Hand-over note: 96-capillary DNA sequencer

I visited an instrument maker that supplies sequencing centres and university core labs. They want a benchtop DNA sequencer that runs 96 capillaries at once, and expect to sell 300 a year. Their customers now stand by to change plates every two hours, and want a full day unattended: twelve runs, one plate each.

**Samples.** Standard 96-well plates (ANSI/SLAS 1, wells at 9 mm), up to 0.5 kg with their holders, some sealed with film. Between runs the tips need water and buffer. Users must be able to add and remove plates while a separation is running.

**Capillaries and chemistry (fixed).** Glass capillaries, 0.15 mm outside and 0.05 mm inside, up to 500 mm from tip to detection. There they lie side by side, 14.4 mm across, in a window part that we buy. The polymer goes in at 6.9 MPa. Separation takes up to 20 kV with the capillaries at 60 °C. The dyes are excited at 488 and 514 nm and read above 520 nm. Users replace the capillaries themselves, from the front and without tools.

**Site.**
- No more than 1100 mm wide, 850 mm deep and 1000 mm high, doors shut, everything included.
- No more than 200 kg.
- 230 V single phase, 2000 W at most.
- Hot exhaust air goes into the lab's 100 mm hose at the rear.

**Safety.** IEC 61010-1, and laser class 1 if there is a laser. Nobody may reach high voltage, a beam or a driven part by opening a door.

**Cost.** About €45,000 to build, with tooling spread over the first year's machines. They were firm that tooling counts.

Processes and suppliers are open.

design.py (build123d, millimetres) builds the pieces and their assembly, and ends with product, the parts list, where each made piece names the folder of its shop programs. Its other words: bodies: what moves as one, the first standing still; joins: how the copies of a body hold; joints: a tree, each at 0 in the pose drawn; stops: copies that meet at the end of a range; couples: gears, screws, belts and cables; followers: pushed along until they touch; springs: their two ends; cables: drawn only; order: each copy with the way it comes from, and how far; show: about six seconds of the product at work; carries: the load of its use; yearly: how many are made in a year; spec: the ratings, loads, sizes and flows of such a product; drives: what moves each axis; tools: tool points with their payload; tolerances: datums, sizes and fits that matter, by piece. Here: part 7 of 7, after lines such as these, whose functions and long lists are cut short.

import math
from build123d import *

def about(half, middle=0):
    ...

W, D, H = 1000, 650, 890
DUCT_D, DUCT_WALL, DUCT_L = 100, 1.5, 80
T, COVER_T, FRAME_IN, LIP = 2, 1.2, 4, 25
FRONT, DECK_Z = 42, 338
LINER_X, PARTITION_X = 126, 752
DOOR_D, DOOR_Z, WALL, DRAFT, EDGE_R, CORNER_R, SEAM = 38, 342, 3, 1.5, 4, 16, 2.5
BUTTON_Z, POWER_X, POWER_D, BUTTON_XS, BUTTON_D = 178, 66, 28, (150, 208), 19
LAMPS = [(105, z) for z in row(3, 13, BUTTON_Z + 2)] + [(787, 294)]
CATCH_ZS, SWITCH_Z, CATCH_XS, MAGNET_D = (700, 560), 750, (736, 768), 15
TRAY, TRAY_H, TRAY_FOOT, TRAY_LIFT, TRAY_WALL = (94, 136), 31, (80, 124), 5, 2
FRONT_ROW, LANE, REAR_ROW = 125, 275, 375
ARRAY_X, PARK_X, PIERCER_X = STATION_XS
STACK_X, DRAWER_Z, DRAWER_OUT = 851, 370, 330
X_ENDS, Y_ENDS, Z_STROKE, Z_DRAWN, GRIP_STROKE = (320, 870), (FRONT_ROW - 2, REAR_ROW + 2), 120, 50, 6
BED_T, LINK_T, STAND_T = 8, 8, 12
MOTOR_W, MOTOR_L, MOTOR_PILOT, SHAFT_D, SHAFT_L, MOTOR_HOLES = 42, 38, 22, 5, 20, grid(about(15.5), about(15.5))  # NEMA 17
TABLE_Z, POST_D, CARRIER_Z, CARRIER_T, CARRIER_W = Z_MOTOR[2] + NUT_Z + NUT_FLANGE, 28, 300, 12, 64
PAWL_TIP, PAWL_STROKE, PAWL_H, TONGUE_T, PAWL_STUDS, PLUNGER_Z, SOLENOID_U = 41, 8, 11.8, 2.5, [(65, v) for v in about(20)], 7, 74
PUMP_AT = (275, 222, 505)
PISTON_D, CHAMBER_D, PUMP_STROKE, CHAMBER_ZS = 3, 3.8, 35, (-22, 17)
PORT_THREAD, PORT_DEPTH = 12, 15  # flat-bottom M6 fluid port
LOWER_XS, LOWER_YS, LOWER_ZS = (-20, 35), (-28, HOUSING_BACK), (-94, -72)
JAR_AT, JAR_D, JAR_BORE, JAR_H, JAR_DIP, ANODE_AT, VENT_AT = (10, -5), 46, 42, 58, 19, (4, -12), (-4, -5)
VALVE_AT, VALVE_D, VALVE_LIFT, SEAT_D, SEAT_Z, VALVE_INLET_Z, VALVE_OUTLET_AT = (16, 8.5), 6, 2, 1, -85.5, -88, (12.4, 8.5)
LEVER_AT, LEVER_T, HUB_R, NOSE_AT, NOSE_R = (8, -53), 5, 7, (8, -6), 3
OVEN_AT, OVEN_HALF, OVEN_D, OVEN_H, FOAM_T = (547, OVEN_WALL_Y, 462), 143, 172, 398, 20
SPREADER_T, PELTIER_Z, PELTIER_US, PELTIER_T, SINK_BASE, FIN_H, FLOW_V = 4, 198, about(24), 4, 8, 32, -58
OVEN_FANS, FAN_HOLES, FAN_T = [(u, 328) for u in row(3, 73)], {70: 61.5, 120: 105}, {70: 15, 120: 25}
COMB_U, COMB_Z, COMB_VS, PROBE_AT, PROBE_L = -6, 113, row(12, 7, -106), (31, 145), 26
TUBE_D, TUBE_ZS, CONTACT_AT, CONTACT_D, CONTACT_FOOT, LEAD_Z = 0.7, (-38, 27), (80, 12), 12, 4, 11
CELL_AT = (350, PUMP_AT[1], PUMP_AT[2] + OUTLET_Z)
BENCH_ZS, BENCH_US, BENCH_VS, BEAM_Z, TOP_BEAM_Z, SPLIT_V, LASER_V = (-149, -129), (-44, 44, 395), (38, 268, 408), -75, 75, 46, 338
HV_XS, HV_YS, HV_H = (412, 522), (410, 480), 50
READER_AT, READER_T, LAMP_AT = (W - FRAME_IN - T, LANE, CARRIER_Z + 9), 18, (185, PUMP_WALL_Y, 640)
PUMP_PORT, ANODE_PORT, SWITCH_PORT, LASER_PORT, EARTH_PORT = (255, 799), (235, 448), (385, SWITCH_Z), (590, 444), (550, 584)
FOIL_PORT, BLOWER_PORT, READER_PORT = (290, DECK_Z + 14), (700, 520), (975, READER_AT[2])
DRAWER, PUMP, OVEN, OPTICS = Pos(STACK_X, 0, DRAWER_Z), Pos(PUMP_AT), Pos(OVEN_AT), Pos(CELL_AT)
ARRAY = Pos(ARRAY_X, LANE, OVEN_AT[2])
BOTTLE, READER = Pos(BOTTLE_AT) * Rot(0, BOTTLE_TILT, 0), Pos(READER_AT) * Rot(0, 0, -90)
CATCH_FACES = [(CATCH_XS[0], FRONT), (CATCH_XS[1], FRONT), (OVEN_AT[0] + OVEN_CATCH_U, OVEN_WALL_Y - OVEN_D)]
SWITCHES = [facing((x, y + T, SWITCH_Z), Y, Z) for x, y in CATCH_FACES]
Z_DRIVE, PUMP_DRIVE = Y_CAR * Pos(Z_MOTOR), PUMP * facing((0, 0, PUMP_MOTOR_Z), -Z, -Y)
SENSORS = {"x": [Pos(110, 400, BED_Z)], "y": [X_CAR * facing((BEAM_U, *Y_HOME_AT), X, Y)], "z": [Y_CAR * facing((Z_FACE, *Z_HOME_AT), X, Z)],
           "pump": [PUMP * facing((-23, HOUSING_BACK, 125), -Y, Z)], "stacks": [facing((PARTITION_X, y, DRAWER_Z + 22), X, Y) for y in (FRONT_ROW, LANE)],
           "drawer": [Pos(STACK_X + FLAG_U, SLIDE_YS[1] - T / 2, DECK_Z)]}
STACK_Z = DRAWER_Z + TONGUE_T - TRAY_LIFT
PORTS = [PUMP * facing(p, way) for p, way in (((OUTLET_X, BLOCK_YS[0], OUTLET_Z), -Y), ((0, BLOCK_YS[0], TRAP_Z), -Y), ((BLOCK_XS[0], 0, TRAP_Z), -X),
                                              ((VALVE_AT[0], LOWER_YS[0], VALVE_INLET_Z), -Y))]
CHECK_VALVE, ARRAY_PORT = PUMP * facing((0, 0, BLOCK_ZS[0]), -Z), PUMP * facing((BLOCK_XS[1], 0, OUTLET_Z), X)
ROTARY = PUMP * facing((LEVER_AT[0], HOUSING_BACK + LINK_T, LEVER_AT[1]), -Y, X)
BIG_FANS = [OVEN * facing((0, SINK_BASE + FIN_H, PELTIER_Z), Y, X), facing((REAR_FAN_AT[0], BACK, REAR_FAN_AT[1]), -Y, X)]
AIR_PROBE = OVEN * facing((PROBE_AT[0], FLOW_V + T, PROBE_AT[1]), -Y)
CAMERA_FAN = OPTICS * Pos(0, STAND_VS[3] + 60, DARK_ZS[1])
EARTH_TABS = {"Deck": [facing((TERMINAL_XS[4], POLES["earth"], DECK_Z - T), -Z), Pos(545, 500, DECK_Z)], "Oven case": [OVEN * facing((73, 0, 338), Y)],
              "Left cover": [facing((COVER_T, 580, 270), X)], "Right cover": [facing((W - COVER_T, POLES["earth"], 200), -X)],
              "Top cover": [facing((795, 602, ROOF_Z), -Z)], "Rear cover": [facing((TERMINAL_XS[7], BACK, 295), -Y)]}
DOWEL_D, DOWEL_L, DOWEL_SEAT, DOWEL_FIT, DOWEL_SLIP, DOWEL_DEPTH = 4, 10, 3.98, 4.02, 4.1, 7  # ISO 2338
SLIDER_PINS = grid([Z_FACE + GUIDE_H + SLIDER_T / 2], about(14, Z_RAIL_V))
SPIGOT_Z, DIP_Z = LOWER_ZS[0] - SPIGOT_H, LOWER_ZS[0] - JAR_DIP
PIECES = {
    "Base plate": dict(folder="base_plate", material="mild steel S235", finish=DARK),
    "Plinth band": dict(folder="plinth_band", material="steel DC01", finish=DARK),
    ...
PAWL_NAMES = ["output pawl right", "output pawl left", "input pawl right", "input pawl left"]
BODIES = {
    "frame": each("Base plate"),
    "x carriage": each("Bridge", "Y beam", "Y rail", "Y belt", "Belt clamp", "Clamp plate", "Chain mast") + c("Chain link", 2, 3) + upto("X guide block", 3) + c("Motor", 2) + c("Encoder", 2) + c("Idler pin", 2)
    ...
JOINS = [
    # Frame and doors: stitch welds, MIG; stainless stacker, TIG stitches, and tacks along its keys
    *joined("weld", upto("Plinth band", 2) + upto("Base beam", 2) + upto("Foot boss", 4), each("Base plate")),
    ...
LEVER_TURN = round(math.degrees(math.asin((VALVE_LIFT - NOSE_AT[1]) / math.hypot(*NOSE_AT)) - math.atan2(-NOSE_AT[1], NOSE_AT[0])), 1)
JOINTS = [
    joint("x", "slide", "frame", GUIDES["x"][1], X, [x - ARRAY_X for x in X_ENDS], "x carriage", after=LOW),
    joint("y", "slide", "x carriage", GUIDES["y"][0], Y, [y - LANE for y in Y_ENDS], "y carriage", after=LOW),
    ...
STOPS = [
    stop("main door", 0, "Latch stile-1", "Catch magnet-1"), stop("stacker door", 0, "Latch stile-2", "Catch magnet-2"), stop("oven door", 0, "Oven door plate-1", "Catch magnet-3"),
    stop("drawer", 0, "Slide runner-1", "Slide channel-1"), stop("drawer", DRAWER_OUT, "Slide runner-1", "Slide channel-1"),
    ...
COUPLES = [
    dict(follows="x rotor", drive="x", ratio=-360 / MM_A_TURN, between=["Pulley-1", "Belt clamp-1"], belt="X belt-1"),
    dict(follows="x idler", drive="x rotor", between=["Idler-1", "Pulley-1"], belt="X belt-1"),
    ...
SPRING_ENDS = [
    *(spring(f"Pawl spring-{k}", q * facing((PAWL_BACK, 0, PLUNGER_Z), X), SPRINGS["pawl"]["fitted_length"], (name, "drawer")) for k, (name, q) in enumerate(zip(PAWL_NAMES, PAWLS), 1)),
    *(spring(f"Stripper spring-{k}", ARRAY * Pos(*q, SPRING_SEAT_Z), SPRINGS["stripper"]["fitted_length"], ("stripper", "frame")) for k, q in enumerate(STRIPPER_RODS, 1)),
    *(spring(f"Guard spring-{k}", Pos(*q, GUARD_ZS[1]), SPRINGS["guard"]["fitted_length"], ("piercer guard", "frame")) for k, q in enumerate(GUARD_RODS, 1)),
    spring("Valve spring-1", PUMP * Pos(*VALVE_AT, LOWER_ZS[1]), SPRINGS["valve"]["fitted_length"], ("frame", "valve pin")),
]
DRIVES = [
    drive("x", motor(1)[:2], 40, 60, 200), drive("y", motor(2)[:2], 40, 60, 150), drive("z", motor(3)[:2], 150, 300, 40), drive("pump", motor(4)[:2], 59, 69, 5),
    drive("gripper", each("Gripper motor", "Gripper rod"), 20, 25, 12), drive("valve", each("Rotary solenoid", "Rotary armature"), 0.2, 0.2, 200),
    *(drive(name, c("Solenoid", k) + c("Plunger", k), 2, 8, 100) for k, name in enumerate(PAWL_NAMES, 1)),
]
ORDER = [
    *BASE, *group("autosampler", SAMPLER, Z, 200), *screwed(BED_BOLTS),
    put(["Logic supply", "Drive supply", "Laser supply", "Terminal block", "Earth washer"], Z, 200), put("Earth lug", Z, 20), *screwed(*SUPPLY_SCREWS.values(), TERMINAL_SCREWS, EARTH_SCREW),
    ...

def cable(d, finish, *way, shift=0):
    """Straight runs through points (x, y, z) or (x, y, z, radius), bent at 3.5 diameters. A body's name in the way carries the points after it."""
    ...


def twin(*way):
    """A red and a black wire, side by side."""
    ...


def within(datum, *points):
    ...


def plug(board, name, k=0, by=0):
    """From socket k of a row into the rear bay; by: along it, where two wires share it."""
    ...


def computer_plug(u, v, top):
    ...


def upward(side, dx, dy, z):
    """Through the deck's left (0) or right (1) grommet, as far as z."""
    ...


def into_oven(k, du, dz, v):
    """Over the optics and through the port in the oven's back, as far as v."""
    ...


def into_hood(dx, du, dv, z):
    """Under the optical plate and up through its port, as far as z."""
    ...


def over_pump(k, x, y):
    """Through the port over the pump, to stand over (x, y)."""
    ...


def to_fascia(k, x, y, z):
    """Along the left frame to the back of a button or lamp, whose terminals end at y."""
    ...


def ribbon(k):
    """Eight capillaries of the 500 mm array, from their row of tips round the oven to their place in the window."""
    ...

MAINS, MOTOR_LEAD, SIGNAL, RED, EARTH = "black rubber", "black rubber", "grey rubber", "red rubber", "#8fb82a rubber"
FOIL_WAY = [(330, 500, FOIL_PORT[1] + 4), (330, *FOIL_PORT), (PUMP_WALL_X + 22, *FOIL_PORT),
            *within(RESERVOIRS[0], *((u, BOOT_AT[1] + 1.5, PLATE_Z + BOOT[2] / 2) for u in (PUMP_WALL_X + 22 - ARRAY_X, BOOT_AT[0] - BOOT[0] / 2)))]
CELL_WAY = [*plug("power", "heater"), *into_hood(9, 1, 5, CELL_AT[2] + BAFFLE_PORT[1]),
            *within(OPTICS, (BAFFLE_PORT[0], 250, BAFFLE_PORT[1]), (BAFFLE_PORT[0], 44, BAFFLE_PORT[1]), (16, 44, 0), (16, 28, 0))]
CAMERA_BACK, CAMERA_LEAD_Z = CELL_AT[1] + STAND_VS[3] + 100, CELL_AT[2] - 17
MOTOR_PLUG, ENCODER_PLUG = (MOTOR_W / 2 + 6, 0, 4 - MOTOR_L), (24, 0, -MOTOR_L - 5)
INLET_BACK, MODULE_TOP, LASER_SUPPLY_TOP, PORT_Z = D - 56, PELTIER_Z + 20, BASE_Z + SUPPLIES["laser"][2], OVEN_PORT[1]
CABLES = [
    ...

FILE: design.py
    *(cable(2.5, SIGNAL, *plug("motion", "sensors", 2 - k), *upward(1, -12, -4 + 4 * k, 430 - 5 * k), (PARTITION_X + 6, 550, 430 - 5 * k), (PARTITION_X + 6, y, 430 - 5 * k),
            (PARTITION_X + 6, y, DRAWER_Z + 26.5)) for k, y in enumerate((FRONT_ROW, LANE))),
    cable(2.5, SIGNAL, *plug("motion", "sensors", 0), *upward(1, 10, -6, DECK_Z + 16), *within(SENSORS["drawer"][0], (0, 60, 16), (0, 30, 6), (0, 4.5, 6))),
    # Pump
    cable(4, MOTOR_LEAD, *plug("motion", "pump motor"), *over_pump(0, 250, 198), *within(PUMP_DRIVE, (24, 25, MOTOR_PLUG[2]), (24, 8, MOTOR_PLUG[2]))),
    cable(3, SIGNAL, *plug("motion", "encoders", 0), *over_pump(2, PUMP_AT[0], 204), *within(PUMP_DRIVE, (18, 0, -MOTOR_L - 10))),
    cable(2.5, SIGNAL, *plug("motion", "sensors", 3), *over_pump(1, 250, 238), (250, 238, PUMP_AT[2] + 129.5)),
    *twin(*plug("power", "valve"), *upward(0, 6, -12, PUMP_AT[2] + LEVER_AT[1]), *within(ROTARY, (0, 0, -70), (0, 0, -28))),
    cable(2.5, EARTH, *within(PUMP, (ANODE_AT[0] - 2.5, ANODE_AT[1], LOWER_ZS[1] + 3)), (ANODE_PORT[0], PUMP_AT[1] + ANODE_AT[1], ANODE_PORT[1]), (ANODE_PORT[0], 425, ANODE_PORT[1]),
          (ANODE_PORT[0], 425, DECK_Z + 9), (HV_XS[0], 425, DECK_Z + 9)),
    cable(1.6, "clear", *within(BOTTLE, (0, 0, 4), (0, 0, 84)), *within(PUMP, (-22, 0, -52), (-22, 0, -67), (0, 0, -67)), *within(CHECK_VALVE, (0, 0, 20))),
    cable(3.2, "#b8a27c plastic", *within(PORTS[0], (0, 0, 12), (0, 0, 44, 24)), *within(PORTS[3], (0, 0, 38, 24), (0, 0, 12))),
    # High voltage and the array
    cable(4, RED, *plug("power", "high voltage"), *upward(0, 12, -6, DECK_Z + 12), (290, 460, DECK_Z + 12), (HV_XS[0], 460, DECK_Z + 12)),
    cable(5, "#b5432c rubber", (ARRAY_X - 40, 460, DECK_Z + HV_H + 12), *within(ARRAY, (-40, 185, LEAD_Z), (CONTACT_AT[0], 185, LEAD_Z), (CONTACT_AT[0], CONTACT_AT[1] + CONTACT_D / 2, LEAD_Z))),
    *(ribbon(k) for k in range(12)),
    cable(2, "#b06a20 plastic", *within(OPTICS, (-13, 0, 0), (-24, 0, 0)), *within(ARRAY_PORT, (0, 0, 9), (0, 0, -PORT_DEPTH - 2))),
    # Oven
    cable(2, RED, *plug("power", "peltier", by=2), *into_oven(0, 3, 0, -38), *within(OVEN, (74, -38, PORT_Z), (74, -29, 253))),
    cable(2, RED, *within(OVEN, (67, -29, 253), (67, -36, PORT_Z - 4), (3, -36, PORT_Z - 4), (3, -12, PORT_Z - 4), (3, -12, 240), (14, -2, 238), (14, -2, MODULE_TOP))),
    cable(2, RED, *within(OVEN, (10, -2, PELTIER_Z - 20), (10, -2, PELTIER_Z - 30), (-10, -2, PELTIER_Z - 30), (-10, -2, PELTIER_Z - 20))),
    cable(2, MAINS, *plug("power", "peltier", by=-2), *into_oven(1, -3, -4, -12), *within(OVEN, (-3, -12, 240), (-14, -2, 238), (-14, -2, MODULE_TOP))),
    cable(2.5, SIGNAL, *plug("power", "thermistors", 0), *into_oven(2, -4, 0, -40), *within(OVEN, (-48, -40, PORT_Z), (-48, -29, 253))),
    cable(2.5, SIGNAL, *plug("power", "thermistors", 1), *into_oven(6, 0, -1, -41), *within(OVEN, (PROBE_AT[0], -41, PROBE_AT[1])), *within(AIR_PROBE, (0, 0, -5))),
    *(wire for k, (u, z) in enumerate(OVEN_FANS)
      for wire in twin(*plug("power", "fans", 4 - k), *into_oven(3 + k, 3 * k - 3, 3.5, -47), *within(OVEN, (u + 20, -47, PORT_Z + 3.5), (u + 20, -47, z - 35)))),
    *twin(*plug("power", "fans", 1), *upward(0, 10, 10, PELTIER_Z + OVEN_AT[2]), *within(BIG_FANS[0], (-120, 0, 12), (-60, 0, 12))),
    *twin(*plug("power", "fans", 0), *within(BIG_FANS[1], (100, 0, 12), (60, 0, 12))),
    # Optics
    cable(4, RED, *plug("power", "camera"), *into_hood(-6, -5, 0, CAMERA_LEAD_Z), *((340, CAMERA_BACK + y, CAMERA_LEAD_Z) for y in (30, 0))),
    cable(4, SIGNAL, *computer_plug(0, -38, 15), *into_hood(-1, 0, -5, CAMERA_LEAD_Z), *((356, CAMERA_BACK + y, CAMERA_LEAD_Z) for y in (30, 0))),
    *twin(*plug("power", "shutter"), *into_hood(4, 5, 0, 480), *within(OPTICS, (31, LASER_V + 15, 480 - CELL_AT[2]), (31, LASER_V + 15, BEAM_Z + 14))),
    *twin(*CELL_WAY),  # the cell heater's winding
    *(cable(1.4, SIGNAL, *CELL_WAY, shift=shift) for shift in about(1.5)),  # its thermistor
    *twin(*plug("power", "fans", 5), *upward(0, 13, 5, CAMERA_FAN.position.Z + 8), *within(CAMERA_FAN, (-70, 0, 8), (-35, 0, 8))),
    cable(5, "#b5432c rubber", *plug("power", "buffer heater"), *upward(0, 12, 0, FOIL_PORT[1] + 4), *FOIL_WAY),
    cable(1.4, EARTH, *within(EARTH_TABS["Deck"][1], (0, 0.4, 5), (0, 10, 5)), (400, 510, DECK_Z + 5), (335, 500, FOIL_PORT[1] + 4), *((x, y, z, 17.5) for x, y, z in FOIL_WAY[1:])),  # its screen
    # Doors, lamp, reader, front
    cable(4, SIGNAL, *plug("power", "doors", 1), *upward(0, -13, 0, SWITCH_Z), (CATCH_XS[0], 420, SWITCH_Z), *within(SWITCHES[0], (0, 0, 24))),
    cable(4, SIGNAL, *plug("power", "doors", 2), *upward(1, -6, 11, SWITCH_Z), (CATCH_XS[1], 540, SWITCH_Z), *within(SWITCHES[1], (0, 0, 24))),
    cable(4, SIGNAL, *plug("power", "doors", 0), *upward(0, -8, -3, SWITCH_Z - 6), (SWITCH_PORT[0], 400, SWITCH_Z), (SWITCH_PORT[0], CATCH_FACES[2][1] + T + 12, SWITCH_Z),
          (CATCH_FACES[2][0] - 7, CATCH_FACES[2][1] + T + 12, SWITCH_Z)),
    *twin(*plug("power", "lamp"), *upward(0, -3, -4, LAMP_AT[2]), (LAMP_AT[0], 320, LAMP_AT[2]), LAMP_AT),
    cable(4, SIGNAL, *computer_plug(-10, 36, 12), (560, 520, READER_PORT[1]), *((READER_PORT[0], y, READER_PORT[1]) for y in (520, 380)), *within(READER, (-60, -9, 0), (-22, -9, 0))),
    *(wire for k, end in enumerate([(x, 31, BUTTON_Z) for x in (POWER_X, *BUTTON_XS)] + [(x, WALL + 5, z) for x, z in LAMPS]) for wire in twin(*to_fascia(k, *end))),
]

TOUCH = STACK_Z - (CARRIER_Z - TRAY_LIFT + Z_DRAWN) - TRAY_H
OPEN = dict.fromkeys(PAWL_NAMES[:2], PAWL_STROKE)
SHOW = [
    {"move": {"main door": 100, "stacker door": 100}, "seconds": 0.8}, {"light": True, "seconds": 0.1},
    {"move": {"z": Z_STROKE - Z_DRAWN, "valve": LEVER_TURN}, "seconds": 0.9}, {"move": {"pump": PUMP_STROKE}, "seconds": 0.8},
    {"move": {"z": -Z_DRAWN, "valve": 0}, "seconds": 0.9}, {"move": {"x": STACK_X - ARRAY_X, "y": FRONT_ROW - LANE, "pump": 0}, "seconds": 1.3},
    {"move": {"z": TOUCH}, "seconds": 0.3}, {"move": OPEN, "seconds": 0.2}, {"move": {"z": TOUCH + TRAY_H, "output stack": TRAY_H}, "seconds": 0.6},
    {"move": dict.fromkeys(OPEN, 0) | {"gripper": GRIP_STROKE}, "seconds": 0.3},
]

# The pin holes between slider and table are held to their true positions, so that their distance stays within what the diamond pin takes up
PIN_POSITIONS = {"Z slider": (0.03, -DOWEL_DEPTH / 2), "Lift table": (0.04, LINK_T / 2)}  # the zone's diameter, and the hole's middle over the joint
TOLERANCES = {piece: {"features": [{"at": [u, v, TABLE_Z + z], "position": zone} for u, v in SLIDER_PINS]} for piece, (zone, z) in PIN_POSITIONS.items()}

product = {
    "name": "Capillary DNA sequencer, 96 capillaries", "yearly": 300,
    "pieces": PIECES, "bodies": BODIES, "joins": JOINS, "joints": JOINTS, "stops": STOPS, "couples": COUPLES, "springs": SPRING_ENDS, "drives": DRIVES,
    "followers": [dict(joint="valve pin", between=["Valve pin-1", "Valve lever-1"], toward=-1), dict(joint="stripper", between=["Stripper-1", "Retainer-1"], toward=-1),
                  dict(joint="piercer guard", between=["Piercer guard-1", "Retainer-1"], toward=-1)],
    "tools": [dict(on="Carrier-1", at=[ARRAY_X, LANE, CARRIER_Z + Z_DRAWN], payload_kg=0.5)],
    "carries": [{"on": ["Carrier-1"], "newtons": 140}],  # at the piercer: the guard's springs (68 N), 24 points at 2 N and the drag of the others; 80 N at the array
    "cables": CABLES, "order": ORDER, "show": SHOW, "tolerances": TOLERANCES,
    "spec": {"size": [W, D + DUCT_L, H], "grams": 180000, "volts": 230, "watts": 2000, "hot": {"Cell heater-1": 60, "Buffer heater-1": 35},
             "flows": [{"of": "water", "bar": 69, "in": within(CHECK_VALVE, (0, 0, 18))[0], "out": within(ARRAY_PORT, (0, 0, 7))[0], "bore": 1},
                       {"of": "water", "bar": 69, "in": within(PORTS[3], (0, 0, 9))[0], "out": within(PUMP, (*VALVE_OUTLET_AT, DIP_Z + 2))[0], "open": {"valve": 0}, "shut": {"valve": LEVER_TURN}, "bore": 0.4}]},
}
